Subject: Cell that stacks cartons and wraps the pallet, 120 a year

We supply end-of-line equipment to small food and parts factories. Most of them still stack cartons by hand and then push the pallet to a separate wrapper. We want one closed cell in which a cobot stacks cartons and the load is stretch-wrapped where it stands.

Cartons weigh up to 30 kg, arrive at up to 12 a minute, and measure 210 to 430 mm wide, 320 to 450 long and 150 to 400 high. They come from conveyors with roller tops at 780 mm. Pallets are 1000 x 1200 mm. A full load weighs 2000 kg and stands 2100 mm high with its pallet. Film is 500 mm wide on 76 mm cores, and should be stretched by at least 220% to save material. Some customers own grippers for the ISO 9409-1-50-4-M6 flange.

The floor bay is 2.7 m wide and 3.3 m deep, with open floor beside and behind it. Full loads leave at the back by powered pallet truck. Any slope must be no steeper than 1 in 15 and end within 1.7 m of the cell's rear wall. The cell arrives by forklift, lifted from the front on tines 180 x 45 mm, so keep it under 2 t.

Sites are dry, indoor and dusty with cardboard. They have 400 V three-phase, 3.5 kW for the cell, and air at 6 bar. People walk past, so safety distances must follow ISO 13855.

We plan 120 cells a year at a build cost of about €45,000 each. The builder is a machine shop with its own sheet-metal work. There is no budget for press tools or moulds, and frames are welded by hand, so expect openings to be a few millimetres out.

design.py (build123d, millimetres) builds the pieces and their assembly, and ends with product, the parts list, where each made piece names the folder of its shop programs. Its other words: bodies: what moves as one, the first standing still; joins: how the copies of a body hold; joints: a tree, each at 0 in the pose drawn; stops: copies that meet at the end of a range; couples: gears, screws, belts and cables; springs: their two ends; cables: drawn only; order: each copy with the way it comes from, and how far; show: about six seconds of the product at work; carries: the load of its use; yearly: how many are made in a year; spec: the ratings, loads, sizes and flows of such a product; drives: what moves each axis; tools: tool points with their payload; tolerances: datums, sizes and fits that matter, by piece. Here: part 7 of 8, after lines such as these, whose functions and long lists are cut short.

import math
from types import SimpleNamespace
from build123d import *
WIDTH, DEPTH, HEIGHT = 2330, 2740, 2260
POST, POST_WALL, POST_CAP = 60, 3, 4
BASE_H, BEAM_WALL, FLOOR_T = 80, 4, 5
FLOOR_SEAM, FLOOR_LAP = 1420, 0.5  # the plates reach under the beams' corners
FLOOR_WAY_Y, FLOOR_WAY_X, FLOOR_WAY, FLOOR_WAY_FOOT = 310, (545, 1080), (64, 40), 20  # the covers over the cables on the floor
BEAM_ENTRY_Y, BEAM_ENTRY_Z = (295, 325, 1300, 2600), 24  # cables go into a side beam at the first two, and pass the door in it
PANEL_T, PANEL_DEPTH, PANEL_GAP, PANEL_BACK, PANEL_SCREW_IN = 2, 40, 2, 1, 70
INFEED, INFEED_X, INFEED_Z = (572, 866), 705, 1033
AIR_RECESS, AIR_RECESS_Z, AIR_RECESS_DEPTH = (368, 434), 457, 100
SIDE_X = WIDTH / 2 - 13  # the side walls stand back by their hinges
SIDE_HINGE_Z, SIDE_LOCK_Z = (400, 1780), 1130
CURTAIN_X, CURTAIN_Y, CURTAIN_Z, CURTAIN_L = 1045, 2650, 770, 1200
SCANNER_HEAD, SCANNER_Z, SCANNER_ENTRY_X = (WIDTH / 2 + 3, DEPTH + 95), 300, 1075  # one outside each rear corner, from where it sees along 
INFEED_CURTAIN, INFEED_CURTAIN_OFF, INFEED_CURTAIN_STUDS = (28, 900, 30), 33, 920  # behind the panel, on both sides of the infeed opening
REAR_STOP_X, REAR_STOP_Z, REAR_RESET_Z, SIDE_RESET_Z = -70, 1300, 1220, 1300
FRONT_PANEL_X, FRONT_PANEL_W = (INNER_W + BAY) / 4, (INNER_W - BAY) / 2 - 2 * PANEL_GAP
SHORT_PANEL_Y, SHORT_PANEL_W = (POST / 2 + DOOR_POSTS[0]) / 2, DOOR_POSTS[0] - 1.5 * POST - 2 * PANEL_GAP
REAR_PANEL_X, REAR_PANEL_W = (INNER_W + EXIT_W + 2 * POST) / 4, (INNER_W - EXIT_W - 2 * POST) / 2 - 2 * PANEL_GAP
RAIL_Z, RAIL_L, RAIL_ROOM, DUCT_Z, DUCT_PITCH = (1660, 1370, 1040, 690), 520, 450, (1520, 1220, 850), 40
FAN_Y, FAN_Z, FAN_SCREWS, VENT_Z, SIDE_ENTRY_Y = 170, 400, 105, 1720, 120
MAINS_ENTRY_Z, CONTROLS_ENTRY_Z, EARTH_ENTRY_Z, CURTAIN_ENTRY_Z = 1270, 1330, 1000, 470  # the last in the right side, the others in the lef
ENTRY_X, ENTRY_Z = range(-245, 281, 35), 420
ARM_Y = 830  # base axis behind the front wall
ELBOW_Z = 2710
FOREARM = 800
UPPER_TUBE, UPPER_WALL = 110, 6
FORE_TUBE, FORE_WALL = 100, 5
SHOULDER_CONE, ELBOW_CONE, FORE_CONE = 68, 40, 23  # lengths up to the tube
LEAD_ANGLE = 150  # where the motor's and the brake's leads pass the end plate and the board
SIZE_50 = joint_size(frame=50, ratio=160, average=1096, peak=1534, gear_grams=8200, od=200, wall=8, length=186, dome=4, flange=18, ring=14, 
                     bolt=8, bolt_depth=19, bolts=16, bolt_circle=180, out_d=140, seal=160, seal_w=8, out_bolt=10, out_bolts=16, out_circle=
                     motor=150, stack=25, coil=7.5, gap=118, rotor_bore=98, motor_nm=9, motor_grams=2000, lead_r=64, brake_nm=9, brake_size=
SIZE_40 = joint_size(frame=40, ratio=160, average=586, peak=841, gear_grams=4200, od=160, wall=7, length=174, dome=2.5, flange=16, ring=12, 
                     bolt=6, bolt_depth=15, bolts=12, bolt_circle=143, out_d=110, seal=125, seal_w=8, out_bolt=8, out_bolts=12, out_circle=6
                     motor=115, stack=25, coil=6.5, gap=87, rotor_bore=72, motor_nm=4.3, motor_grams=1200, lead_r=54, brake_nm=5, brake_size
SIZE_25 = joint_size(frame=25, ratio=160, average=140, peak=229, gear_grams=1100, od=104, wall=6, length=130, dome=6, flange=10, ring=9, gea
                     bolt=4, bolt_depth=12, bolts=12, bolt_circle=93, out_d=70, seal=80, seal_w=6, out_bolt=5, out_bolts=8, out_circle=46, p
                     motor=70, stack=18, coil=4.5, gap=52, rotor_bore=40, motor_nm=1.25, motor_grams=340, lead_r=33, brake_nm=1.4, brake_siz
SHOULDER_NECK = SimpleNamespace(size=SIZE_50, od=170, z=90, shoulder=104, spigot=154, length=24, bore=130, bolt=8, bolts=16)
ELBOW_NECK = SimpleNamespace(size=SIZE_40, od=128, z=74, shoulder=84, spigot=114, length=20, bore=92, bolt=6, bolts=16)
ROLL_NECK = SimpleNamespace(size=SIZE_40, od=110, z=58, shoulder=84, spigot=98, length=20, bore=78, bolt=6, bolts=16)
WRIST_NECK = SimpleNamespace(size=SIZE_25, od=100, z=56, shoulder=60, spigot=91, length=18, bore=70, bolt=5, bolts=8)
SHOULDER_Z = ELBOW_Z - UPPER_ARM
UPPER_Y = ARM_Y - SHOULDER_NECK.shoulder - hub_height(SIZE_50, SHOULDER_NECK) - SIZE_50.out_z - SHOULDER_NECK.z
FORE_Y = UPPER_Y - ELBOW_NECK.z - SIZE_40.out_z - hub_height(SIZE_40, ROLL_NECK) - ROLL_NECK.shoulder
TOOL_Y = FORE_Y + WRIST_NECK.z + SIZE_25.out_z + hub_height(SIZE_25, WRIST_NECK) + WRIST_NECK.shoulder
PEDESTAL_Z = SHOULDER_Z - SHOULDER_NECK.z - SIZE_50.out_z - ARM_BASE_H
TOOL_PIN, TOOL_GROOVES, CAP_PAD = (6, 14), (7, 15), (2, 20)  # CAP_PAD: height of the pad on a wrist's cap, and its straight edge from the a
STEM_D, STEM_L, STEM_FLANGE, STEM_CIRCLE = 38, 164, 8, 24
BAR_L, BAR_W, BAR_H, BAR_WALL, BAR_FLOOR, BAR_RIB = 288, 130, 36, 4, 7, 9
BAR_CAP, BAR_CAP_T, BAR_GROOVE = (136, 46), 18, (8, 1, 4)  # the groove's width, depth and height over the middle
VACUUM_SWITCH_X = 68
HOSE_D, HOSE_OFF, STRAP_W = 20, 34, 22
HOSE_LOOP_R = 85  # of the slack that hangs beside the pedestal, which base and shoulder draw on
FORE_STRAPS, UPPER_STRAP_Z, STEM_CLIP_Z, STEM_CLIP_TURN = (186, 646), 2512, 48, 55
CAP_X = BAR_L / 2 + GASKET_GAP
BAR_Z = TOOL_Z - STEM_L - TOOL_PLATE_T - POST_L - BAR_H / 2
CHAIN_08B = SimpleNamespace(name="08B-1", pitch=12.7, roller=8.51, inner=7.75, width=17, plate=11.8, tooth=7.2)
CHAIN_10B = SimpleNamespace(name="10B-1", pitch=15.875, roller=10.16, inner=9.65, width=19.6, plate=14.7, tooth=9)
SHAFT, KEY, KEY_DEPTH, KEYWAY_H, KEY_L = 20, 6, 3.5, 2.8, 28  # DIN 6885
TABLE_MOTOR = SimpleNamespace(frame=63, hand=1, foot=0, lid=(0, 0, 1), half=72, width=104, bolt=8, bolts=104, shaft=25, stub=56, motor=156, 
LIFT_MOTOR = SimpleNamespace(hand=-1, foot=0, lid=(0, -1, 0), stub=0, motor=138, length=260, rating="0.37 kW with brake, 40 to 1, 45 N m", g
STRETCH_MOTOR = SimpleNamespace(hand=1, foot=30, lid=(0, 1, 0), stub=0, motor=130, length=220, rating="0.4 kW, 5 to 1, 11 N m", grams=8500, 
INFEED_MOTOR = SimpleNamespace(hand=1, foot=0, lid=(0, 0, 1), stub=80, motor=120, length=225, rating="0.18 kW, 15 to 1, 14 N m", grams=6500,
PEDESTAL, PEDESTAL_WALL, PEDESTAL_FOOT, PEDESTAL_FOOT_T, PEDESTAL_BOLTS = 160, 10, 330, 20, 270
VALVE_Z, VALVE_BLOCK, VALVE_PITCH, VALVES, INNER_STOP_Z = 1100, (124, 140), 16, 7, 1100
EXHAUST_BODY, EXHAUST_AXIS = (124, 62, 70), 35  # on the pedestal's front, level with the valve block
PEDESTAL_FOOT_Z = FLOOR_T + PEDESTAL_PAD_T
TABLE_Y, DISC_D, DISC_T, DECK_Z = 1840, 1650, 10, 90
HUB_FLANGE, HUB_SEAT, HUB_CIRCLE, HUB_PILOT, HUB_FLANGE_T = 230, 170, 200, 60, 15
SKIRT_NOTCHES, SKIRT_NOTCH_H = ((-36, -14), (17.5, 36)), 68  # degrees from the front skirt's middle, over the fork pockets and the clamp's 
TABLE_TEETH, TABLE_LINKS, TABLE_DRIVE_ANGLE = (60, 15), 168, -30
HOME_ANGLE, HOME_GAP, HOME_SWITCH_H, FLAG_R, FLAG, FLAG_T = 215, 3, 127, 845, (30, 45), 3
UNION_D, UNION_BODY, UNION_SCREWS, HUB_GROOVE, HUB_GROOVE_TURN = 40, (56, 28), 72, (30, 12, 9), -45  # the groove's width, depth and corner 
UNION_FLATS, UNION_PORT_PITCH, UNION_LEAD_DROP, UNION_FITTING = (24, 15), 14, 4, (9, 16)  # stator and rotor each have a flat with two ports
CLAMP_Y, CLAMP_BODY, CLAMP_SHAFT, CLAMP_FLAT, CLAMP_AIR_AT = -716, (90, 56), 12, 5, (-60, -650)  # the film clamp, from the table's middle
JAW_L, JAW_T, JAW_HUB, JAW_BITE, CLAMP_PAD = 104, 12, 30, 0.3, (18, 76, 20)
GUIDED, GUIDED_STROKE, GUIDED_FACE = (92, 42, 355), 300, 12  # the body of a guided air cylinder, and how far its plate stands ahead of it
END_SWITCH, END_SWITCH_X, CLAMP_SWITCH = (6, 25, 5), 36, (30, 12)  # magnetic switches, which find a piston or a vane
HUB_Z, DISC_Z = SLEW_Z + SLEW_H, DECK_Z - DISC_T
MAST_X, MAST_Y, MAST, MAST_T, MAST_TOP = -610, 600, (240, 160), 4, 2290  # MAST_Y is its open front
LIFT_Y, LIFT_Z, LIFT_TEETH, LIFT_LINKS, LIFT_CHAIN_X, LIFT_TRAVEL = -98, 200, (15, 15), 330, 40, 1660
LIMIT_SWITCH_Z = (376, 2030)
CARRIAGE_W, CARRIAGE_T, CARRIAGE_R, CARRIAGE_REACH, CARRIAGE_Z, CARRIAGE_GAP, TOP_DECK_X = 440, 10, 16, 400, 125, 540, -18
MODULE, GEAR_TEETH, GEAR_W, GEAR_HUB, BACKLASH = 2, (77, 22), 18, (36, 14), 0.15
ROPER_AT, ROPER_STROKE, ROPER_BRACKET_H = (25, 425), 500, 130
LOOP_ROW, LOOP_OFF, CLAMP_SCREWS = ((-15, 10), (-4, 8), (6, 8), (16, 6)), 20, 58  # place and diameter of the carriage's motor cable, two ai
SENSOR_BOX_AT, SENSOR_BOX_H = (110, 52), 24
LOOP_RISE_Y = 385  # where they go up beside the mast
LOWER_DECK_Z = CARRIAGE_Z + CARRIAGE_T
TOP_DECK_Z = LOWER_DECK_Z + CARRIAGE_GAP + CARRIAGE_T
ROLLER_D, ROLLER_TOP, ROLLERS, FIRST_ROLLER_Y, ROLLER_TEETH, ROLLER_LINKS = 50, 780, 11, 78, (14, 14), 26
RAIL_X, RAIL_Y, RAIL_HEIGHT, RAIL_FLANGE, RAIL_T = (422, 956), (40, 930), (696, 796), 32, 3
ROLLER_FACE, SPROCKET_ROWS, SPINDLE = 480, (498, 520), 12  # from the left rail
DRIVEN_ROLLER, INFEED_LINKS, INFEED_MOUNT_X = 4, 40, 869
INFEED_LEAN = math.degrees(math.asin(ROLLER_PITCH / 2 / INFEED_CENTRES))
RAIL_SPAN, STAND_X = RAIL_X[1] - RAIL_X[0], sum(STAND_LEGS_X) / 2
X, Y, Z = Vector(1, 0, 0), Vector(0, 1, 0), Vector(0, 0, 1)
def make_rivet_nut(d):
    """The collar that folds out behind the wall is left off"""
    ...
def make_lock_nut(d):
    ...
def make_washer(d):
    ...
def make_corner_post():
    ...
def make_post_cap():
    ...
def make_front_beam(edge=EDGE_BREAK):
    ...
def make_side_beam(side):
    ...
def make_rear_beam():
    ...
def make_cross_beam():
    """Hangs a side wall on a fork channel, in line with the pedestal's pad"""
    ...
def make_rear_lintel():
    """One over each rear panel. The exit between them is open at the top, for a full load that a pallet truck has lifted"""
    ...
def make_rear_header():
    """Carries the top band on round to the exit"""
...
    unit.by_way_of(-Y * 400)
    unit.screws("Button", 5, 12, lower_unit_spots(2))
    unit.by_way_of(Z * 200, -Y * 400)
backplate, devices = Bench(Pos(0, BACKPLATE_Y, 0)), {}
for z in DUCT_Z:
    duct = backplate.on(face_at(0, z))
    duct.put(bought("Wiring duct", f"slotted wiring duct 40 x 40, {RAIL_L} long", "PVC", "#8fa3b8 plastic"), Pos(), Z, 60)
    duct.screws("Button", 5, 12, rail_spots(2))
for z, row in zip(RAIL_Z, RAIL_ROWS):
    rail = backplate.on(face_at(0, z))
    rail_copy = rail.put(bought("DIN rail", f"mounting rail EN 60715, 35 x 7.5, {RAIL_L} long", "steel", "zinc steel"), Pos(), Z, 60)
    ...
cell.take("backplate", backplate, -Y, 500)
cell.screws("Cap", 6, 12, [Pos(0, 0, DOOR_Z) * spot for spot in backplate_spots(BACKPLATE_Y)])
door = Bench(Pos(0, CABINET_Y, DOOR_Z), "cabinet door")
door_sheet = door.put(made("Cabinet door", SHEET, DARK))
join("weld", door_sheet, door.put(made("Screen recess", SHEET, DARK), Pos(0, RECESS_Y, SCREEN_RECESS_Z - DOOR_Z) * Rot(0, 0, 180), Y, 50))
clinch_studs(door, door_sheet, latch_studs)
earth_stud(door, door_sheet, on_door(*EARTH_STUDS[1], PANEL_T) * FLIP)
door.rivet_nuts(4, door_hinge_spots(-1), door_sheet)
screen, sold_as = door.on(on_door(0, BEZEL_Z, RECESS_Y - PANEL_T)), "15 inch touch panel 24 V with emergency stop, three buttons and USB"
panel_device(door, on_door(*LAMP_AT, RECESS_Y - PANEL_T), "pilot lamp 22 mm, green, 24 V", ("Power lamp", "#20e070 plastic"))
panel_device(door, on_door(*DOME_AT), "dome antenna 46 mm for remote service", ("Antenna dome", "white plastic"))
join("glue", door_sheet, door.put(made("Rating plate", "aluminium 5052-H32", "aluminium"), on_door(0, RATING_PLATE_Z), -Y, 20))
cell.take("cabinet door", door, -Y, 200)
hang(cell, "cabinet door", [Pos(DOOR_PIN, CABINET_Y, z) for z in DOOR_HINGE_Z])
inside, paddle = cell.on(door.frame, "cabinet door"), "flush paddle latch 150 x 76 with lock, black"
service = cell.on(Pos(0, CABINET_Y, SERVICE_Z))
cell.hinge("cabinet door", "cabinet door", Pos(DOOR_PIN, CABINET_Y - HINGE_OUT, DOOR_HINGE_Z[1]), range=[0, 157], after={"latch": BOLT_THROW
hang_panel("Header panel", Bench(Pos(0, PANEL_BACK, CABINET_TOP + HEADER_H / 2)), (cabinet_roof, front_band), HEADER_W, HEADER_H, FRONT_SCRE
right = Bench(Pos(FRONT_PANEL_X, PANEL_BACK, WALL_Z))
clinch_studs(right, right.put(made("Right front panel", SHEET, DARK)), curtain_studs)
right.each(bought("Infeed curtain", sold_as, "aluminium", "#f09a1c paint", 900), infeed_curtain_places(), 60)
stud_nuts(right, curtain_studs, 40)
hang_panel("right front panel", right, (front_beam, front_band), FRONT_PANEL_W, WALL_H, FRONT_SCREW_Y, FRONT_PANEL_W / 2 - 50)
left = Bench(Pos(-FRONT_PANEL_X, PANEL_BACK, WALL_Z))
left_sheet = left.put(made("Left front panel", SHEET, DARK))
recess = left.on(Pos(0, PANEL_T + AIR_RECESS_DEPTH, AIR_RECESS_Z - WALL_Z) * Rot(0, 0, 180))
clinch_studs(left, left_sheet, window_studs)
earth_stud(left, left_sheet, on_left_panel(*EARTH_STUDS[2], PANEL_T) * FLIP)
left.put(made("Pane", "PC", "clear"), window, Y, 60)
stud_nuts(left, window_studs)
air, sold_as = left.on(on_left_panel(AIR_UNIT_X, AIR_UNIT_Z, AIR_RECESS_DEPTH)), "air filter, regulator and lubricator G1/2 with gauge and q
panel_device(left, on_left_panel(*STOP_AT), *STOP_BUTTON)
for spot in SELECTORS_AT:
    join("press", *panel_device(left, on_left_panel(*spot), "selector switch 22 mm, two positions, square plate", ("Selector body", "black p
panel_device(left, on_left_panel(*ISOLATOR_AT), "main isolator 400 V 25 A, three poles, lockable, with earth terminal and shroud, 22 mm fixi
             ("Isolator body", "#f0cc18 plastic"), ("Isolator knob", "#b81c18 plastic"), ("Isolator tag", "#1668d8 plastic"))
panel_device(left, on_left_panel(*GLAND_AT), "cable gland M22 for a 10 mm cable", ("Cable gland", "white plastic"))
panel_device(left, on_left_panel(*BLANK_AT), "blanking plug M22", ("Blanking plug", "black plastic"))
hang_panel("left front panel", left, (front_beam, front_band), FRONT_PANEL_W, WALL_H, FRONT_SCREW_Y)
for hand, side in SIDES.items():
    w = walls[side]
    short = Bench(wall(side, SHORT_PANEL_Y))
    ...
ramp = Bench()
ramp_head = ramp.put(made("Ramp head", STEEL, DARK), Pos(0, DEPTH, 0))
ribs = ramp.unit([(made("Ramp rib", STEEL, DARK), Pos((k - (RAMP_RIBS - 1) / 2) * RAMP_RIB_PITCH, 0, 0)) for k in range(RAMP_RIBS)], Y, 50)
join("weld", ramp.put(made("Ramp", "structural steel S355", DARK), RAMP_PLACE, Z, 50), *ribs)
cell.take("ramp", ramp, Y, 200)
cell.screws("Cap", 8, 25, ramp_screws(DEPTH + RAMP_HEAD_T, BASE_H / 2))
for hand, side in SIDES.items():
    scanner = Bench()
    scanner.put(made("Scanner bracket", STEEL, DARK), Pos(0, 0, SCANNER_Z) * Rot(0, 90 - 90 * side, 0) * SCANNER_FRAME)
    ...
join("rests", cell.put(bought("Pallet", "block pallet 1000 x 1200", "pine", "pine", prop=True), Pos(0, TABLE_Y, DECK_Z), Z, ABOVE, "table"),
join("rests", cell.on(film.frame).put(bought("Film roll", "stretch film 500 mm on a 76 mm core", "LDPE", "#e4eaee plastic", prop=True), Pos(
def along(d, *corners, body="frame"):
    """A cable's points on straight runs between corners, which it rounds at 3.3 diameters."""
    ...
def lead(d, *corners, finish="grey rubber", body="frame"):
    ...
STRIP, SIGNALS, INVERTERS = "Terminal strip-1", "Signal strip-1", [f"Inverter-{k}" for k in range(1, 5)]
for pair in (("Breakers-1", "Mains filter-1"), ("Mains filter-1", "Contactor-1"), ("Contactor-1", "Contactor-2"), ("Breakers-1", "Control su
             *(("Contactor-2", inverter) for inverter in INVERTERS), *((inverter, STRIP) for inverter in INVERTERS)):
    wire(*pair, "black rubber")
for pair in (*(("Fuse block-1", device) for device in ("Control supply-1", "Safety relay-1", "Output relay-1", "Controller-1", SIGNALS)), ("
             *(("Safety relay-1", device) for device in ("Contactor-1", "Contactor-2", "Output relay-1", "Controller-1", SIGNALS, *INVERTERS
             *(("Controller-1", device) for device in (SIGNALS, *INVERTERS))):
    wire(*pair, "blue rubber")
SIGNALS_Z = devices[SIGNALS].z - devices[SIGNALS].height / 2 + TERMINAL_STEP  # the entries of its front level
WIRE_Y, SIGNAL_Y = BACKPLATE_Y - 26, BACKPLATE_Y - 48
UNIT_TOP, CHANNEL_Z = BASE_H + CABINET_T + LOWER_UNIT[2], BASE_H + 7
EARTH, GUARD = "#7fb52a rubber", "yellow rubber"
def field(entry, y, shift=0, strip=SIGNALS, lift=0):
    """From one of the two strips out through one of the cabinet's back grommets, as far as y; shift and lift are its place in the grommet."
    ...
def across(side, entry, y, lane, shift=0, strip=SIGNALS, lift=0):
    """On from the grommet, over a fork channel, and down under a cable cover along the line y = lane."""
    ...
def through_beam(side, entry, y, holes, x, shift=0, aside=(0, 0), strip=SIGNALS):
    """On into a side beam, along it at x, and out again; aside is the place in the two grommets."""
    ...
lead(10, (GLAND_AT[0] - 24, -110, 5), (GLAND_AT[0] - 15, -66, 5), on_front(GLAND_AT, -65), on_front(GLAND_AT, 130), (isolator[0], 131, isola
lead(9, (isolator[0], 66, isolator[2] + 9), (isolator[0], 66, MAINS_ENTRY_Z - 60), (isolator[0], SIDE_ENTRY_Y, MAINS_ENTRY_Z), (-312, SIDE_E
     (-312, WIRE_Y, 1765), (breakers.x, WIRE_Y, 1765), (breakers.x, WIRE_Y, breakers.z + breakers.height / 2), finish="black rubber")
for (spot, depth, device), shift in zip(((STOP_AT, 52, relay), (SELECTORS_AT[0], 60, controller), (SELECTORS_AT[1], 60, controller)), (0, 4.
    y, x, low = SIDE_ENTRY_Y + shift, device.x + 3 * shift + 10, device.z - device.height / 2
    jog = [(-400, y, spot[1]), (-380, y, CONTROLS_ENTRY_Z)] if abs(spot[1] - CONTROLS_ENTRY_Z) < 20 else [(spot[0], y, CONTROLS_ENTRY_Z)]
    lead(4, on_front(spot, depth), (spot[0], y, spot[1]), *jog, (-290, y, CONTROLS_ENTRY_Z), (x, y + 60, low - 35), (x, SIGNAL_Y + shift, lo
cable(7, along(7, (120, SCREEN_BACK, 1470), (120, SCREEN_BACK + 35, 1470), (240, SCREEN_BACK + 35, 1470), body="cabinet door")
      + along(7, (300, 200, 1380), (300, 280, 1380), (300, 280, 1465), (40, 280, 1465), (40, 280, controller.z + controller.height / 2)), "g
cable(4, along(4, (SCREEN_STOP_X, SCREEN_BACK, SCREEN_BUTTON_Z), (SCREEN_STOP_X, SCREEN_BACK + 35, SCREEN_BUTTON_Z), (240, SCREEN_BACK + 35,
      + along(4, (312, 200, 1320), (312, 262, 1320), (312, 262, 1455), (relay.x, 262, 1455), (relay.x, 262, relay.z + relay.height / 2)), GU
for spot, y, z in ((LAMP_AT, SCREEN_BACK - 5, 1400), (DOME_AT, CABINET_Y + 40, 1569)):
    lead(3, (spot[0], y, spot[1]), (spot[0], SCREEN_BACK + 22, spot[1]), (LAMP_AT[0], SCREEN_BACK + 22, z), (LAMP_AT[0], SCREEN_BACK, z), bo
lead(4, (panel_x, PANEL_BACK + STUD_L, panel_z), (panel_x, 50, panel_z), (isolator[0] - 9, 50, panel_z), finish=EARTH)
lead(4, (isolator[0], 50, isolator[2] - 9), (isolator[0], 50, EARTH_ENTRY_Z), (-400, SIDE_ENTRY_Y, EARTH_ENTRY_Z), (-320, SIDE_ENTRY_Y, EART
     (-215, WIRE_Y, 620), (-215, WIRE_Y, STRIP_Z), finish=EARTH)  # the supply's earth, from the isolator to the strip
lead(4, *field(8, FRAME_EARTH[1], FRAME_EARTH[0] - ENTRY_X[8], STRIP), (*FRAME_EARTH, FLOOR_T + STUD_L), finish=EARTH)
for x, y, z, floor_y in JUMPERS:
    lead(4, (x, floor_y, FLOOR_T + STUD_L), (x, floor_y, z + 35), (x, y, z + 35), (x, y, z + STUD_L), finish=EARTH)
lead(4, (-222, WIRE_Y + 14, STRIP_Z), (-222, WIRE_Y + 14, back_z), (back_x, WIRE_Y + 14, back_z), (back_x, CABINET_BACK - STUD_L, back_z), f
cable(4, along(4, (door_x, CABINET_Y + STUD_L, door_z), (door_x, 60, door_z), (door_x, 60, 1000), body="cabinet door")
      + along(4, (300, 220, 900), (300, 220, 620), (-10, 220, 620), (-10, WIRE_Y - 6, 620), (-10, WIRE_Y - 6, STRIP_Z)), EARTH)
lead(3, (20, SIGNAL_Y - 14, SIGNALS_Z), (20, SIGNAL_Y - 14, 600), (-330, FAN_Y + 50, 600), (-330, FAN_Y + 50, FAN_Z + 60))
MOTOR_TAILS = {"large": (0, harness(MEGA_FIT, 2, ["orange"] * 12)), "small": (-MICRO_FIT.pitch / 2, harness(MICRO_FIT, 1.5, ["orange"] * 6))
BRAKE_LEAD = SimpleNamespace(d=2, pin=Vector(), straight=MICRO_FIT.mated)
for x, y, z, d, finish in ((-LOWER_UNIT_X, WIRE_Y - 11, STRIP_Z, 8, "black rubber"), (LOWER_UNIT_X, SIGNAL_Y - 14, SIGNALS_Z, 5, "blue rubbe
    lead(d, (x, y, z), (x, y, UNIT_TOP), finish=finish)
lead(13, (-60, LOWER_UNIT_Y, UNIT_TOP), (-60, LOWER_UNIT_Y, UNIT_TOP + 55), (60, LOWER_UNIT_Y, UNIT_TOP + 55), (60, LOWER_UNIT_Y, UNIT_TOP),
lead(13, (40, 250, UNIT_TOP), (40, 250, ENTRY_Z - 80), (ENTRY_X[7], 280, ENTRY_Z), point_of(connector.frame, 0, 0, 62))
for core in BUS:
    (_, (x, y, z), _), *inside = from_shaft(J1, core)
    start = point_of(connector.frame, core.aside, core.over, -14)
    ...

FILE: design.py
for joint in (J1, J2, J3, J4, J5, J6):
    s, turned_to_leads = joint.size, Rot(0, 0, LEAD_ANGLE)
    notch_r, aside, run, (plug_x, tails) = s.board / 2 - 4, -s.cable / 2 - 1.5, joint.bench.on(turned_to_leads), MOTOR_TAILS[s.core]
    for core in tails:
        through_plate = [(s.lead_r + core.over, core.aside, z, -Z) for z in (s.stator_z - s.stack - s.coil, s.brake_z)]
        cable(core.d, run.route(*through_plate) + onto_plug(joint, point_of(turned_to_leads, notch_r + core.over, core.aside, 0)[:2], (plug_x, s.plug_r), core), core.finish)
    cable(BRAKE_LEAD.d, run.route((s.brake / 2 - 1, aside, s.brake_z - s.brake_l + 4, X))
          + onto_plug(joint, point_of(turned_to_leads, notch_r, aside, 0)[:2], s.brake_plug, BRAKE_LEAD), "red rubber")

# Guards
FLOOR_Z, exit_x, exit_y = FLOOR_T + 3, -REAR_PANEL_X - REAR_STOP_X, DEPTH - PANEL_BACK
for side, entry in ((-1, 0), (1, 15)):
    lock_x, lane, out = side * (SIDE_X - PANEL_DEPTH - 14), FLOOR_WAY_Y - 25, BEAM_ENTRY_Y[3]
    lead(5, *across(side, entry, 368, lane, side * 3), (lock_x, lane, BEAM_ENTRY_Z), (lock_x, lane, 300), (lock_x, 368, 400), (lock_x, 368, SIDE_LOCK_Z - 50), finish=GUARD)
    lead(4, (lock_x, 368, SIDE_LOCK_Z + 50), (lock_x, 368, SIDE_LOCK_Z + 80), (lock_x, SHORT_PANEL_Y, SIDE_LOCK_Z + 80), (lock_x, SHORT_PANEL_Y, SIDE_RESET_Z),
         (side * (SIDE_X - 40), SHORT_PANEL_Y, SIDE_RESET_Z), finish=GUARD)
    lead(5, *through_beam(side, entry - side, 384, (0, 3), 1147, side * 3, (3, 2)), (side * CURTAIN_X, out - 3, BEAM_ENTRY_Z + 2), (side * CURTAIN_X, CURTAIN_Y, BEAM_ENTRY_Z + 2),
         (side * CURTAIN_X, CURTAIN_Y, CURTAIN_Z - CURTAIN_L / 2), finish=GUARD)
    x = side * SCANNER_ENTRY_X
    lead(5, *through_beam(side, entry, 375, (0, 3), 1153, -side * 3, (-3, 2)), (x, out + 3, BEAM_ENTRY_Z + 2), (x, exit_y - 70, BEAM_ENTRY_Z + 2), (x, exit_y - 70, SCANNER_Z),
         (x, exit_y + 22, SCANNER_Z), point_of(scanner_place(side), 0, 0, -25), point_of(scanner_place(side), 0, 0, 0), finish=GUARD)

lead(5, *through_beam(-1, 1, 391, (0, 3), 1141, 3, (0, -3)), (exit_x + 10, out, BEAM_ENTRY_Z - 3), (exit_x + 10, exit_y - 76, BEAM_ENTRY_Z - 3), (exit_x + 10, exit_y - 76, REAR_STOP_Z - 40),
     (exit_x, exit_y - 76, REAR_STOP_Z), (exit_x, exit_y - 52, REAR_STOP_Z), finish=GUARD)
lead(3, (exit_x, exit_y - 48, REAR_STOP_Z - 9), (exit_x, exit_y - 56, REAR_RESET_Z), (exit_x, exit_y - 40, REAR_RESET_Z), finish=GUARD)
x, y, z = point_of(inner_stop.frame, -20, -34, 20)
lead(5, *field(9, 730, -3), (x, 730, ENTRY_Z), (x, y, ENTRY_Z), (x, y, z), finish=GUARD)
for place, shift in zip(infeed_curtain_places(), (-3, 3)):
    (x, y, _), low, lane = point_of(right.frame * place, 0, 0, INFEED_CURTAIN[2]), INFEED_Z - INFEED_CURTAIN[1] / 2 + 15, SIDE_ENTRY_Y + shift
    strip_x = RAIL_ROOM / 2 - 6 + shift
    lead(5, (x, y, low), (x, y + 25, low), (x, y + 25, CURTAIN_ENTRY_Z), (x, lane, CURTAIN_ENTRY_Z), (strip_x, lane, CURTAIN_ENTRY_Z), (strip_x, SIGNAL_Y - 14, 560),
         (strip_x, SIGNAL_Y - 14, SIGNALS_Z), finish=GUARD)
x, y, z = point_of(exhaust.frame, 7 - EXHAUST_BODY[0] / 2, -EXHAUST_BODY[1] / 2, 6)
lead(5, *field(6, 690, 3), (x, 715, ENTRY_Z), (x, y, ENTRY_Z), (x, y, z), finish=GUARD)


# Table, lift and infeed
def into_box(mount, g, reach=60):
    """The last two corners of a motor's cable, square onto the lid of its terminal box."""
    return [point_of(mount * terminal_box(g), 0, 0, z) for z in (reach, 0)]


table_box, lift_box, infeed_box = into_box(TABLE_DRIVE * TABLE_MOUNT, TABLE_MOTOR), into_box(MAST_PLACE * LIFT_MOUNT, LIFT_MOTOR, 120), into_box(INFEED_MOUNT, INFEED_MOTOR)
out = BEAM_ENTRY_Y[2]
lead(9, *through_beam(1, 10, 440, (1, 2), 1138, strip=STRIP), (1065, out, BEAM_ENTRY_Z), (1065, out, table_box[0][2]), *table_box, finish="orange rubber")
lead(8, *field(4, 420, strip=STRIP), (ENTRY_X[4], 420, lift_box[0][2]), (lift_box[0][0], 420, lift_box[0][2]), *lift_box, finish="orange rubber")
lead(8, *field(11, 410, strip=STRIP), (ENTRY_X[11], 410, infeed_box[0][2]), (infeed_box[0][0], 410, infeed_box[0][2]), *infeed_box, finish="black rubber")
x, y, z = point_of(CARTON_SENSOR, 0, -11, 20)
lead(4, *field(13, 490), (x + 25, 490, ENTRY_Z), (x + 25, 490, RAIL_HEIGHT[0] - 10), (x + 25, y, RAIL_HEIGHT[0] - 10), (x + 25, y, z), (x, y, z))
home_ends = [[point_of(place, x, 0, z) for x, z in ((-45, 3), (-45, 30), (-13, 30))] for place in HOME_SWITCHES]
lead(4, *through_beam(-1, 3, 398, (1, 2), 1130, 3.5), (-1060, out, BEAM_ENTRY_Z), (-1000, out, FLOOR_Z), *home_ends[0])
lead(4, *through_beam(1, 14, 391, (0, 3), 1147, -3, (0, -3)), (1060, BEAM_ENTRY_Y[3], BEAM_ENTRY_Z - 3), (1000, BEAM_ENTRY_Y[3], FLOOR_Z), *home_ends[1])
for z, shift in zip(LIMIT_SWITCH_Z, (0, -4.2)):
    back, hole = MAST_Y - MAST[1], z + 60
    lead(4, *field(5, back - 28 + shift, shift), (ENTRY_X[5] + shift, back - 28 + shift, 500 + shift), (MAST_X + 5 * shift, back - 28 + shift, 500 + shift), (MAST_X, back - 28 + shift, hole),
         (MAST_X, back + 30, hole), (MAST_X, back + 30, z + 13))
x, y, z = point_of(cutter.frame, 0, CUTTER_L / 2, 4)  # the cutter's lead hangs in a loop from the pedestal
cable(4, along(4, *field(9, 720, 3), (ENTRY_X[9] + 3, 720, 620), (PEDESTAL / 2 + 8, 740, 660), (PEDESTAL / 2 + 8, 890, 660), (PEDESTAL / 2 + 8, 890, 620))
      + along(4, (x, y - 190, z + 10), (x, y - 190, z + 40), (x, y, z + 40), (x, y, z), body="wiper"), "grey rubber")
for place, lift in zip(GUIDED_SWITCHES, (-2, 2)):  # each end switch of pusher and wiper has its lead
    (x, y, z), lane, rise = point_of(PUSHER_PLACE * place, 0, 0, END_SWITCH[2]), ENTRY_X[12] - 2, 620 - 2 * lift
    lead(3, *field(12, rise, -2, lift=lift), (lane, rise, z + 25 + lift), (lane, y, z + 25 + lift), (x, y, z + 25 + lift), (x, y, z))
    (x, y, z), lane, drop = point_of(WIPER_PLACE * place, 0, 0, END_SWITCH[2]), ENTRY_X[12] + 2, 496 + 2 * lift
    lead(3, *field(12, drop, 2, lift=lift), (lane, drop, z + 30 + lift), (x, drop, z + 30 + lift), (x, y, z + 30 + lift), (x, y, z))


def to_carriage(k, lead_up, lead_on, finish):
    """One line of the loop that hangs from the clamp on the mast to the one on the carriage. lead_up(y) brings it to the mast's side, and lead_on(x, y) takes it on."""
    (shift, d), rise = LOOP_ROW[k], LOOP_RISE_Y - LOOP_ROW[k][0]
    x, y, z = point_of(MAST_PLACE * MAST_CLAMP, shift, 0, LOOP_OFF)
    foot = lead_up(rise)
    far_x, far_y, far_z = point_of(MAST_PLACE * CARRIAGE_CLAMP, shift, 0, LOOP_OFF)
    cable(d, along(d, *foot, (x, rise, foot[-1][2]), (x, rise, z + 90 + shift), (x, y, z + 90 + shift), (x, y, z - 30))
          + along(d, (far_x, far_y, far_z - 30), *lead_on(far_x, far_y), body="carriage"), finish)


# The carriage's motor has a screened cable to itself; its four sensors share another, by way of their box.
BOX, SENSOR_BOX = point_of(MAST_PLACE * STRETCH_MOUNT * terminal_box(STRETCH_MOTOR), 0, 0, 0), point_of(MAST_PLACE, *SENSOR_BOX_AT, TOP_DECK_Z + SENSOR_BOX_H)
to_carriage(0, lambda y: field(2, y, strip=STRIP), lambda x, y: ((x, y, BOX[2]), (x, 690, BOX[2]), (BOX[0] + 28, 690, BOX[2]), (BOX[0] + 28, BOX[1] - 40, BOX[2])), "orange rubber")
box_x, box_y, box_z = SENSOR_BOX
to_carriage(3, lambda y: field(3, y, -2.5), lambda x, y: ((x, y, box_z - 10), (x, box_y, box_z - 10), (box_x + 13, box_y, box_z - 10)), "grey rubber")
x, y, z = point_of(MAST_PLACE * DANCER_SENSOR, 0, -11, LOWER_DECK_Z + 8)
lead(4, (x, y, z), (x, y - 75, z), (MAST_X - 10, y - 75, z), (MAST_X - 10, MAST_Y + 70, z), (MAST_X - 28, MAST_Y + 32, z), (MAST_X - 28, MAST_Y + 32, box_z - 10),
     (box_x - 50, box_y, box_z - 10), (box_x - 13, box_y, box_z - 10), body="carriage")
back, (x, y, z) = (point_of(MAST_PLACE * PHOTOCELL_PLACE, 0, -out, TOP_DECK_Z + 22) for out in (11, 25))
lead(4, back, (x, y, z), (MAST_X + 40, y, z), (MAST_X + 40, y, box_z + 62), (MAST_X + 40, box_y, box_z + 62), (box_x, box_y, box_z + 62), SENSOR_BOX, body="carriage")
for place, aside in zip(ROPER_SWITCHES, (-8, 8)):
    switch, (x, y, z) = (point_of(roper.frame * place, 0, 0, out) for out in (END_SWITCH[2], 27 + aside / 2))
    high = box_z + 70 - aside / 4
    lead(3, switch, (x, y, z), (x, y, high), (x, box_y + 6, high), (box_x - aside, box_y + 6, high), (box_x - aside, box_y + 6, box_z), body="carriage")

# Air
AIR, valve_x, valves_low, valves_top = "#2a6fd0 rubber", -PEDESTAL / 2 - 33, VALVE_Z - 55, VALVE_Z + 55
x, y, z = point_of(air.frame * AIR_PORTS[1], 0, 0, 46)
inlet, branch = (point_of(exhaust.frame, EXHAUST_BODY[0] / 4, -EXHAUST_BODY[1] / 2, EXHAUST_AXIS + k * 13) for k in (1, -1))
outlet = point_of(exhaust.frame, -EXHAUST_BODY[0] / 2, 0, EXHAUST_AXIS)
drop_x, drop_y = AIR_OUTLET[0] - FRONT_PANEL_X, PANEL_BACK + PANEL_T + AIR_RECESS_DEPTH - AIR_OUTLET[1]
lead(11, (x, y, z), (x + 46, y, z), (x + 46, y, z - 150), (drop_x, drop_y, z - 230), (drop_x, drop_y, CHANNEL_Z + 20), (drop_x, 300, CHANNEL_Z + 20), (-400, 364, CHANNEL_Z + 20),
     (-230, 410, CHANNEL_Z + 20), (-165, ARM_Y - 60, CHANNEL_Z + 20), (-165, ARM_Y - 60, 580), (-110, inlet[1], 640), (*inlet[:2], 700), inlet, finish="black rubber")
lead(11, outlet, (valve_x, *outlet[1:]), (valve_x, ARM_Y - VALVES * VALVE_PITCH / 2 + 0.5, outlet[2]), finish="black rubber")  # the air that a stop vents
lead(8, branch, (*branch[:2], 950), (-150, branch[1], 950), (-150, ARM_Y, 950), (valve_x, ARM_Y, 990), (valve_x, ARM_Y, valves_low), finish=AIR)  # and the ejectors' air
lead(6, *field(8, 450, -2.5), (ENTRY_X[8] - 2.5, 520, ENTRY_Z - 20), (-92, 735, ENTRY_Z - 20), (-92, ARM_Y - VALVE_PITCH, ENTRY_Z - 20), (-92, ARM_Y - VALVE_PITCH, VALVE_Z - VALVE_BLOCK[1] / 2))


def from_valve(valve, port, z):
    """Down from one of a valve's two ports."""
    x, y = valve_x + 18 * port - 9, ARM_Y + VALVE_PITCH * (valve - VALVES // 2)
    return (x, y, valves_low), (x, y, z)


def to_roper(port, lane, z):
    down = from_valve(5, port, z)
    return lambda y: (*down, (lane, down[1][1], z), (lane, y, z))


def to_clamp(d, start, side, fitting, drop, finish):
    """An air line, or between the two the switches' lead: along the floor to the union's stator, and from its rotor under the disc up to the film clamp."""
    (_, y, z), lane, aside, low = start[-1], -246 + 5 * side, side * UNION_PORT_PITCH / 2, STATOR_PORTS[0].position.Z + FLOOR_T - drop
    lead(d, *start, (lane, y, z), (lane, y, PEDESTAL_FOOT_Z + 3), (lane, 1016, PEDESTAL_FOOT_Z + 3), (lane, 1050, FLOOR_Z), (lane, 1420, FLOOR_Z), (aside, TABLE_Y - 200, FLOOR_Z),
         (aside, TABLE_Y - 120, low), (aside, TABLE_Y - UNION_FLATS[0] - fitting, low), finish=finish)
    groove, port, z, (x, y) = table.frame * GROOVE_PLACE, DISC_Z - HUB_GROOVE[1] / 2 - drop, DISC_Z - 2.5, (CLAMP_AIR_AT[0] + 5 * side, TABLE_Y + CLAMP_AIR_AT[1])
    out = [point_of(groove, r, aside, height) for r, height in ((UNION_FLATS[1] + fitting, port), (60, port), (HUB_FLANGE / 2, z), (HUB_FLANGE, z))]
    back, face = -JAW_T / 2 - 4 - CLAMP_BODY[0] - CLAMP_SWITCH[1] / 2, TABLE_Y + CLAMP_Y
    to_port = (x, y - 20, DECK_Z + 18), (x, face + CLAMP_BODY[1] / 2, DECK_Z + 18)
    to_switch = (x, y - 14, DECK_Z + 14), (x, y - 14, DECK_Z + 34), (back, y - 14, DECK_Z + 34), (back, face + CLAMP_SWITCH[0] / 2, DECK_Z + 34)
    lead(d, *out, (x, TABLE_Y + LINE_END.Y, z), (x, y + 7, z), *(to_port if side else to_switch), finish=finish, body="table")


(roper_x, roper_y, nose), tail = point_of(roper.frame, 0, 0, 11), point_of(roper.frame, 0, 0, ROPER_STROKE + 65)
to_carriage(1, to_roper(1, -200, 520), lambda x, y: ((x, y, 920), (roper_x, roper_y - 70, 920), (roper_x, roper_y - 70, tail[2] + 45), (roper_x, roper_y, tail[2] + 45), tail), AIR)
to_carriage(2, to_roper(0, -188, 535), lambda x, y: ((x, y, 935), (roper_x - 75, roper_y, 935), (roper_x - 75, roper_y, nose), (roper_x - 16, roper_y, nose)), AIR)
for port, along_body in enumerate((15 - GUIDED[2], -15)):
    x, y, z = point_of(PUSHER_PLACE, 0, GUIDED[1] / 2, along_body)
    down = from_valve(0, port, z + 50 + 12 * port)
    lead(6, *down, (down[1][0], y, down[1][2]), (x, y, down[1][2]), (x, y, z), finish=AIR)
    x, y, z = point_of(WIPER_PLACE, 0, GUIDED[1] / 2, along_body)
    down = from_valve(1, port, z + 110 + 12 * port)
    lead(6, *down, (down[1][0], 640, down[1][2]), (x, 640, down[1][2]), (x, y, down[1][2]), (x, y, z), finish=AIR)
    to_clamp(4, from_valve(6, port, 320 - 20 * port), 2 * port - 1, UNION_FITTING[1], 0, AIR)
to_clamp(3, field(6, 650, -3), 0, 0, UNION_LEAD_DROP, "grey rubber")

# The black conduit carries the gripper's three air tubes and the vacuum switches' leads along the outside of the arm.
EYE_X, EYE_Z = -UPPER_TUBE / 2 - HOSE_OFF, ELBOW_Z + FORE_TUBE / 2 + HOSE_OFF
clip_x, clip_y, clip_z = point_of(stem.frame * Rot(0, 0, -STEM_CLIP_TURN), STEM_D / 2 + HOSE_D / 2 + 3, 0, STEM_CLIP_Z)


def hose(body, *points):
    return Bench(body=body).route(*((x, y, z, Vector(way).normalized()) for x, y, z, way in points))


loop_x, loop_y = valve_x - 2 * HOSE_LOOP_R, ARM_Y - 2 * HOSE_LOOP_R
cable(HOSE_D, hose("frame", (valve_x, ARM_Y, valves_top, Z), (valve_x - HOSE_LOOP_R, ARM_Y, valves_top + HOSE_LOOP_R, -X), (loop_x, ARM_Y, valves_top, -Z),
                   (loop_x, ARM_Y - HOSE_LOOP_R, valves_top - HOSE_LOOP_R, -Y), (loop_x, loop_y, valves_top, Z), (-215, loop_y, PEDESTAL_Z, (2, -1, 12)))
      + hose("upper arm", (-150, UPPER_Y + 40, SHOULDER_Z + 240, (1, -2, 9)), (EYE_X, UPPER_Y, UPPER_STRAP_Z - 60, Z), (EYE_X, UPPER_Y, UPPER_STRAP_Z + 8, Z), (-129, UPPER_Y - 40, 2620, (-4, -4, 10)))
      + hose("elbow", (-163, FORE_Y + 115, 2740, (0, -5, 10)), (-60, FORE_Y + 35, 2826, (10, -3, 0)))
      + hose("forearm", (FORE_STRAPS[0] - 8, FORE_Y, EYE_Z, X), (sum(FORE_STRAPS) / 2, FORE_Y, EYE_Z - 16, X), (FORE_STRAPS[1] + 8, FORE_Y, EYE_Z, X), (755, FORE_Y + 5, 2806, (10, 1, 0)))
      + hose("wrist", (902, FORE_Y + 65, 2700, (0, 4, -10)))
      + hose("hand", (868, clip_y - 35, 2596, (-7, 7, -7)), (clip_x, clip_y, clip_z + 10, -Z), (clip_x, clip_y, clip_z - 55, -Z)))
for k, (y, _) in enumerate(bar_chambers()):
    x, y, z = FOREARM + CAP_X + BAR_CAP_T / 2, TOOL_Y + y, BAR_Z + BAR_CAP[1] / 2 + 18
    cable(6, hose("hand", (clip_x, clip_y + 6 * (k - 1), clip_z - 55, -Z), (clip_x + 30, (2 * clip_y + y) / 3, clip_z - 86, X), (x - 36, y, z + 60 + 6 * k, X), (x, y, z + 15, -Z), (x, y, z, -Z)))
    x, z = FOREARM + VACUUM_SWITCH_X, BAR_Z + BAR_H / 2 + 10
    cable(2, hose("hand", (clip_x - 6, clip_y + 3 * (k - 1), clip_z - 55, -Z), (x, y, z + 12, -Z), (x, y, z, -Z)))

def copies(name, piece):
    return [place * piece for place in places[name]]


if __name__ == "__main__":
    assembly = Compound(children=[
        *copies("Front floor plate", make_floor_plate(POST - FLOOR_LAP, FLOOR_SEAM)),  # Front floor plate
        *copies("Rear floor plate", make_floor_plate(FLOOR_SEAM, DEPTH - POST + FLOOR_LAP)),  # Rear floor plate
        *copies("Front beam", make_front_beam()),  # Front beam
        *copies("Rear beam", make_rear_beam()),  # Rear beam
        *copies("Pedestal pad", make_pedestal_pad()),  # Pedestal pad
        *copies("Fork channel", make_fork_channel()),  # Fork channel
        *copies("Fork tail", make_fork_tail()),  # Fork tail
        *copies("Wiper stand", make_wiper_stand()),  # Wiper stand
        *copies("Mast pad", make_mast_pad()),  # Mast pad
        *copies("Slewing pad", make_slewing_pad()),  # Slewing pad
        *copies("Tapping pad", make_tapping_pad()),  # Tapping pad
        *copies("Table skirt", make_table_skirt()),  # Table skirt
        *copies("Front skirt", make_table_skirt(SKIRT_NOTCHES)),  # Front skirt
        *copies("Bridge plate", make_bridge_plate()),  # Bridge plate
        *copies("Weld stud", make_weld_stud()),  # Weld stud
        *copies("Nut M6", make_nut(6, 10, 5.2)),  # Nut M6
        *copies("Cross beam", make_cross_beam()),  # Cross beam
        *copies("Left side beam", make_side_beam(-1)),  # Left side beam
        *copies("Right side beam", make_side_beam(1)),  # Right side beam
        *copies("Corner post", make_corner_post()),  # Corner post
        *copies("Latch post", make_latch_post()),  # Latch post
        *copies("Left hinge post", make_hinge_post(-1)),  # Left hinge post
        *copies("Left band", make_side_band(-1)),  # Left band
        *copies("Exit jamb", make_exit_jamb()),  # Exit jamb
        *copies("Rear header", make_rear_header()),  # Rear header
        *copies("Post cap", make_post_cap()),  # Post cap
        *copies("Right hinge post", make_hinge_post(1)),  # Right hinge post
        *copies("Right band", make_side_band(1)),  # Right band
        *copies("Front band", make_front_band()),  # Front band
        *copies("Rear lintel", make_rear_lintel()),  # Rear lintel
        *copies("Rivet nut M5", make_rivet_nut(5)),  # Rivet nut M5
        *copies("Rivet nut M4", make_rivet_nut(4)),  # Rivet nut M4
        *copies("Rivet nut M8", make_rivet_nut(8)),  # Rivet nut M8
        *copies("Frame grommet", make_grommet(BEAM_WALL)),  # Frame grommet
        *copies("Cable cover", make_cable_cover()),  # Cable cover
        *copies("Slewing outer ring", make_slewing_outer_ring()),  # Slewing outer ring
        *copies("Slewing inner ring", make_slewing_inner_ring()),  # Slewing inner ring
        *copies("Union stator", make_union_stator()),  # Union stator
        *copies("Union rotor", make_union_rotor()),  # Union rotor
        *copies("Union fitting", make_push_in_fitting(4, *UNION_FITTING)),  # Union fitting
        *copies("Table hub", make_table_hub()),  # Table hub
        *copies("Table sprocket", make_table_sprocket()),  # Table sprocket
        *copies("Support fork", make_support_fork()),  # Support fork
        *copies("Support wheel", make_support_wheel()),  # Support wheel
        *copies("Home switch", make_sensor(HOME_SWITCH_H, X)),  # Home switch
        *copies("Table drive bracket", make_table_drive_bracket()),  # Table drive bracket
        *copies("Washer M8", make_washer(8)),  # Washer M8
        *copies("Table gearmotor", make_gearmotor(TABLE_MOTOR)),  # Table gearmotor
        *copies("Table gearmotor output", make_gearmotor_output(TABLE_MOTOR)),  # Table gearmotor output
        *copies("Table pinion", make_sprocket(CHAIN_10B, TABLE_TEETH[1], TABLE_MOTOR.shaft)),  # Table pinion
        *copies("Table chain", make_chain(CHAIN_10B, TABLE_TEETH, TABLE_LINKS)),  # Table chain
        *copies("Table disc", make_table_disc()),  # Table disc
        *copies("Home flag", make_home_flag()),  # Home flag
        *copies("Clamp pad", make_clamp_pad()),  # Clamp pad
        *copies("Clamp actuator", make_clamp_actuator()),  # Clamp actuator
        *copies("Clamp shaft", make_clamp_shaft()),  # Clamp shaft
        *copies("Clamp switch", make_clamp_switch()),  # Clamp switch
        *copies("Clamp jaw", make_clamp_jaw()),  # Clamp jaw
        *copies("Pallet rail", make_pallet_rail()),  # Pallet rail
        *copies("Line clip", make_line_clip()),  # Line clip
        *copies("Pedestal foot", make_pedestal_foot()),  # Pedestal foot
        *copies("Pedestal tube", make_pedestal_tube()),  # Pedestal tube
        *copies("Pedestal top", make_pedestal_top()),  # Pedestal top
        *copies("Pedestal gusset", make_pedestal_gusset()),  # Pedestal gusset
        *copies("Valve block", make_valve_block()),  # Valve block
        *copies("Exhaust valve", make_exhaust_valve()),  # Exhaust valve
        *copies("Base connector", make_base_connector()),  # Base connector
        *copies("Stop box", make_stop_box()),  # Stop box
        *copies("Stop box head", make_stop_head()),  # Stop box head
        *copies("Guided cylinder", make_guided_body()),  # Guided cylinder
        *copies("Guided rods", make_guided_rods()),  # Guided rods
        *copies("End switch", make_end_switch()),  # End switch
        *copies("Wiper plate", make_wiper_plate()),  # Wiper plate
        *copies("Wiper brush", make_wiper_brush()),  # Wiper brush
        *copies("Film cutter", make_film_cutter()),  # Film cutter
        *copies("Trolley", make_trolley()),  # Trolley
        *copies("Chain anchor", make_chain_anchor()),  # Chain anchor
        *copies("Carriage frame", make_carriage_frame()),  # Carriage frame
        *copies("Track roller", make_track_roller()),  # Track roller
        *copies("Lock nut M12", make_lock_nut(12)),  # Lock nut M12
        *copies("Anchor link", make_anchor_link()),  # Anchor link
        *copies("Cable clamp", make_cable_clamp()),  # Cable clamp
        *copies("Anchor pin", make_anchor_pin()),  # Anchor pin
        *copies("Dancer sensor", make_sensor(31, X)),  # Dancer sensor
        *copies("Slow roller shaft", make_shaft(*SLOW_SHAFT)),  # Slow roller shaft
        *copies("Roller hub", make_roller_hub()),  # Roller hub
        *copies("Roller tube", make_roller_tube()),  # Roller tube
        *copies("Roller sleeve", make_roller_sleeve()),  # Roller sleeve
        *copies("Fast roller shaft", make_shaft(*FAST_SHAFT)),  # Fast roller shaft
        *copies("Idler spindle", make_roller_spindle(CARRIAGE_GAP)),  # Idler spindle
        *copies("Idler shell", make_idler_shell(CARRIAGE_GAP)),  # Idler shell
        *copies("Top deck", make_top_deck()),  # Top deck
        *copies("Flange bearing", make_flange_bearing()),  # Flange bearing
        *copies("Bearing insert", make_bearing_insert()),  # Bearing insert
        *copies("Key", make_key()),  # Key
        *copies("Stretch gear", make_gear(GEAR_TEETH[0])),  # Stretch gear
        *copies("Stretch pinion", make_gear(GEAR_TEETH[1])),  # Stretch pinion
        *copies("Dancer arm", make_dancer_arm()),  # Dancer arm
        *copies("Dancer bush", make_dancer_bush()),  # Dancer bush
        *copies("Dancer spindle", make_roller_spindle(DANCER_L)),  # Dancer spindle
        *copies("Dancer shell", make_idler_shell(DANCER_L)),  # Dancer shell
        *copies("Shoulder screw", make_shoulder_screw()),  # Shoulder screw
        *copies("Dancer cam", make_dancer_cam()),  # Dancer cam
        *copies("Dancer spring", make_dancer_spring()),  # Dancer spring
        *copies("Gear hood", make_gear_hood()),  # Gear hood
        *copies("Photocell", make_sensor(36, Y)),  # Photocell
        *copies("Sensor box", make_sensor(SENSOR_BOX_H)),  # Sensor box
        *copies("Roper bracket", make_roper_bracket()),  # Roper bracket
        *copies("Rivet nut M6", make_rivet_nut(6)),  # Rivet nut M6
        *copies("Stretch gearmotor", make_gearmotor(STRETCH_MOTOR)),  # Stretch gearmotor
        *copies("Stretch gearmotor output", make_gearmotor_output(STRETCH_MOTOR)),  # Stretch gearmotor output
        *copies("Roper cylinder", make_roper_cylinder()),  # Roper cylinder
        *copies("Roper rod", make_roper_rod()),  # Roper rod
        *copies("Roper switch", make_end_switch()),  # Roper switch
        *copies("Cylinder nut", make_nut(22, 32, 11)),  # Cylinder nut
        *copies("Roper fork", make_roper_fork()),  # Roper fork
        *copies("Roper wheel", make_roper_wheel()),  # Roper wheel
        *copies("Film post", make_film_post()),  # Film post
        *copies("Film mandrel", make_film_mandrel()),  # Film mandrel
        *copies("Mast foot", make_mast_foot()),  # Mast foot
        *copies("Mast", make_mast()),  # Mast
        *copies("Mast track", make_mast_track()),  # Mast track
        *copies("Lift sprocket", make_sprocket(CHAIN_08B, LIFT_TEETH[0], SHAFT)),  # Lift sprocket
        *copies("Lift shaft", make_shaft(*LIFT_SHAFT)),  # Lift shaft
        *copies("Lock nut M10", make_lock_nut(10)),  # Lock nut M10
        *copies("Top shaft", make_shaft(-2 * LIFT_SHAFT_X)),  # Top shaft
        *copies("Limit switch", make_sensor(76)),  # Limit switch
        *copies("Buffer", make_buffer()),  # Buffer
        *copies("Lift gearmotor", make_gearmotor(LIFT_MOTOR)),  # Lift gearmotor
        *copies("Lift gearmotor output", make_gearmotor_output(LIFT_MOTOR)),  # Lift gearmotor output
        *copies("Mast cap", make_mast_cap()),  # Mast cap
        *copies("Lock nut M8", make_lock_nut(8)),  # Lock nut M8
        *copies("Lift chain", make_chain(CHAIN_08B, LIFT_TEETH, LIFT_LINKS)),  # Lift chain
        *copies("Stand foot", make_stand_foot()),  # Stand foot
        *copies("Stand leg", make_stand_leg()),  # Stand leg
        *copies("Stand bearer", make_stand_bearer()),  # Stand bearer
        *copies("Motor plate", make_motor_plate()),  # Motor plate
        *copies("Infeed gearmotor", make_gearmotor(INFEED_MOTOR)),  # Infeed gearmotor
        *copies("Infeed gearmotor output", make_gearmotor_output(INFEED_MOTOR)),  # Infeed gearmotor output
        *copies("Lock nut M6", make_lock_nut(6)),  # Lock nut M6
        *copies("Infeed sprocket", make_sprocket(CHAIN_08B, ROLLER_TEETH[0], SHAFT, (0, SPROCKET_ROWS[1] - SPROCKET_ROWS[0]))),  # Infeed sprocket
        *copies("Left conveyor rail", make_conveyor_rail(-1)),  # Left conveyor rail
        *copies("Conveyor spindle", make_roller_spindle(RAIL_SPAN)),  # Conveyor spindle
        *copies("Conveyor roller", make_conveyor_roller()),  # Conveyor roller
        *copies("Tie rod", make_tie_rod()),  # Tie rod
        *copies("End stop", make_end_stop()),  # End stop
        *copies("Right conveyor rail", make_conveyor_rail(1)),  # Right conveyor rail
        *copies("Motor guard", make_motor_guard()),  # Motor guard
        *copies("Case spacer", make_case_spacer()),  # Case spacer
        *copies("Roller chain", make_chain(CHAIN_08B, ROLLER_TEETH, ROLLER_LINKS)),  # Roller chain
        *copies("Infeed chain", make_chain(CHAIN_08B, ROLLER_TEETH, INFEED_LINKS, (INFEED_LEAN - 90) * ROLLER_TEETH[0] / 360)),  # Infeed chain
        *copies("Chain case", make_chain_case()),  # Chain case
        *copies("Case side", make_case_side()),  # Case side
        *copies("Chain comb", make_chain_comb()),  # Chain comb
        *copies("Carton photocell", make_sensor(36, Y)),  # Carton photocell
        *copies("Reflector", make_reflector()),  # Reflector
        *copies("Chain guard", make_chain_guard()),  # Chain guard
        *copies("Pusher shelf", make_pusher_shelf()),  # Pusher shelf
        *copies("Pusher plate", make_pusher_plate()),  # Pusher plate
        *copies("Rotor shaft 50", make_rotor_shaft(SIZE_50)),  # Rotor shaft 50
        *copies("Magnet ring 50", make_magnet_ring(SIZE_50)),  # Magnet ring 50
        *copies("Bearing inner large", make_bearing_inner(SIZE_40)),  # Bearing inner large
        *copies("Bearing outer large", make_bearing_outer(SIZE_40)),  # Bearing outer large
        *copies("Shoulder housing", make_housing(SHOULDER_NECK)),  # Shoulder housing
        *copies("Stator 50", make_stator(SIZE_50)),  # Stator 50
        *copies("End plate 50", make_end_plate(SIZE_50)),  # End plate 50
        *copies("Wave washer large", make_wave_washer(SIZE_40)),  # Wave washer large
        *copies("Rotor seal large", make_lip_seal(SIZE_40.collar, SIZE_40.bearing)),  # Rotor seal large
        *copies("Tube seal large", make_lip_seal(SIZE_40.tube, SIZE_40.tube_bearing)),  # Tube seal large
        *copies("Tube bearing inner large", make_tube_bearing_inner(SIZE_40)),  # Tube bearing inner large
        *copies("Tube bearing outer large", make_tube_bearing_outer(SIZE_40)),  # Tube bearing outer large
        *copies("Reducer case 50", make_reducer_case(SIZE_50)),  # Reducer case 50
        *copies("Reducer output 50", make_reducer_output(SIZE_50)),  # Reducer output 50
        *copies("Wave generator 50", make_wave_generator(SIZE_50)),  # Wave generator 50
        *copies("Seal ring 50", make_seal_ring(SIZE_50)),  # Seal ring 50
        *copies("Output seal 50", make_output_seal(SIZE_50)),  # Output seal 50
        *copies("Arm base", make_arm_base()),  # Arm base
        *copies("Base bell", make_base_bell()),  # Base bell
        *copies("Base bearing inner", make_base_bearing_inner()),  # Base bearing inner
        *copies("Base bearing outer", make_base_bearing_outer()),  # Base bearing outer
        *copies("Cable tube 50", make_cable_tube(SIZE_50)),  # Cable tube 50
        *copies("Brake body large", make_brake_body(SIZE_50)),  # Brake body large
        *copies("Brake disc large", make_brake_disc(SIZE_50)),  # Brake disc large
        *copies("Motor encoder large", make_motor_encoder(SIZE_40)),  # Motor encoder large
        *copies("Output encoder large", make_output_encoder(SIZE_40)),  # Output encoder large
        *copies("Standoff large", make_standoff(SIZE_40)),  # Standoff large
        *copies("Drive board large", make_drive_board(SIZE_40)),  # Drive board large
        *copies("Joint cap 50", make_joint_cap(SIZE_50)),  # Joint cap 50
        *copies("Cap O ring 50", make_cap_o_ring(SIZE_50)),  # Cap O ring 50
        *copies("Shoulder hub", make_hub(SIZE_50, SHOULDER_NECK)),  # Shoulder hub
        *copies("Rotor shaft 40", make_rotor_shaft(SIZE_40)),  # Rotor shaft 40
        *copies("Magnet ring 40", make_magnet_ring(SIZE_40)),  # Magnet ring 40
        *copies("Elbow housing", make_housing(ELBOW_NECK)),  # Elbow housing
        *copies("Stator 40", make_stator(SIZE_40)),  # Stator 40
        *copies("End plate 40", make_end_plate(SIZE_40)),  # End plate 40
        *copies("Reducer case 40", make_reducer_case(SIZE_40)),  # Reducer case 40
        *copies("Reducer output 40", make_reducer_output(SIZE_40)),  # Reducer output 40
        *copies("Wave generator 40", make_wave_generator(SIZE_40)),  # Wave generator 40
        *copies("Seal ring 40", make_seal_ring(SIZE_40)),  # Seal ring 40
        *copies("Output seal 40", make_output_seal(SIZE_40)),  # Output seal 40
        *copies("Elbow hub", make_hub(SIZE_40, ROLL_NECK)),  # Elbow hub
        *copies("Cable tube 40", make_cable_tube(SIZE_40)),  # Cable tube 40
        *copies("Brake body medium", make_brake_body(SIZE_40)),  # Brake body medium
        *copies("Brake disc medium", make_brake_disc(SIZE_40)),  # Brake disc medium
        *copies("Joint cap 40", make_joint_cap(SIZE_40)),  # Joint cap 40
        *copies("Cap O ring 40", make_cap_o_ring(SIZE_40)),  # Cap O ring 40
        *copies("Roll housing", make_housing(ROLL_NECK)),  # Roll housing
        *copies("Forearm cone", make_forearm_cone()),  # Forearm cone
        *copies("Rotor shaft 25", make_rotor_shaft(SIZE_25)),  # Rotor shaft 25
        *copies("Magnet ring 25", make_magnet_ring(SIZE_25)),  # Magnet ring 25
        *copies("Bearing inner small", make_bearing_inner(SIZE_25)),  # Bearing inner small
        *copies("Bearing outer small", make_bearing_outer(SIZE_25)),  # Bearing outer small
        *copies("Wrist housing", make_housing(WRIST_NECK)),  # Wrist housing
        *copies("Stator 25", make_stator(SIZE_25)),  # Stator 25
        *copies("End plate 25", make_end_plate(SIZE_25)),  # End plate 25
        *copies("Wave washer small", make_wave_washer(SIZE_25)),  # Wave washer small
        *copies("Rotor seal small", make_lip_seal(SIZE_25.collar, SIZE_25.bearing)),  # Rotor seal small
        *copies("Tube seal small", make_lip_seal(SIZE_25.tube, SIZE_25.tube_bearing)),  # Tube seal small
        *copies("Tube bearing inner small", make_tube_bearing_inner(SIZE_25)),  # Tube bearing inner small
        *copies("Tube bearing outer small", make_tube_bearing_outer(SIZE_25)),  # Tube bearing outer small
        *copies("Reducer case 25", make_reducer_case(SIZE_25)),  # Reducer case 25
        *copies("Reducer output 25", make_reducer_output(SIZE_25)),  # Reducer output 25
        *copies("Wave generator 25", make_wave_generator(SIZE_25)),  # Wave generator 25
        *copies("Seal ring 25", make_seal_ring(SIZE_25)),  # Seal ring 25
        *copies("Output seal 25", make_output_seal(SIZE_25)),  # Output seal 25
        *copies("Wrist hub", make_hub(SIZE_25, WRIST_NECK)),  # Wrist hub
        *copies("Cable tube 25", make_cable_tube(SIZE_25)),  # Cable tube 25
        *copies("Brake body small", make_brake_body(SIZE_25)),  # Brake body small
        *copies("Brake disc small", make_brake_disc(SIZE_25)),  # Brake disc small
        *copies("Motor encoder small", make_motor_encoder(SIZE_25)),  # Motor encoder small
        *copies("Output encoder small", make_output_encoder(SIZE_25)),  # Output encoder small
        *copies("Standoff small", make_standoff(SIZE_25)),  # Standoff small
        *copies("Drive board small", make_drive_board(SIZE_25)),  # Drive board small
        *copies("Joint cap 25", make_joint_cap(SIZE_25, CAP_PAD[0])),  # Joint cap 25
        *copies("Cap O ring 25", make_cap_o_ring(SIZE_25)),  # Cap O ring 25
        *copies("Tool flange", make_tool_flange()),  # Tool flange
        *copies("Upper arm tube", make_upper_arm_tube()),  # Upper arm tube
        *copies("Upper strap", make_hose_strap(UPPER_TUBE)),  # Upper strap
        *copies("Upper strap eye", make_hose_eye()),  # Upper strap eye
        *copies("Shoulder cone", make_tube_cone(SHOULDER_NECK, SHOULDER_CONE)),  # Shoulder cone
        *copies("Elbow cone", make_tube_cone(ELBOW_NECK, ELBOW_CONE)),  # Elbow cone
        *copies("Forearm tube", make_forearm_tube()),  # Forearm tube
        *copies("Forearm strap", make_hose_strap(FORE_TUBE)),  # Forearm strap
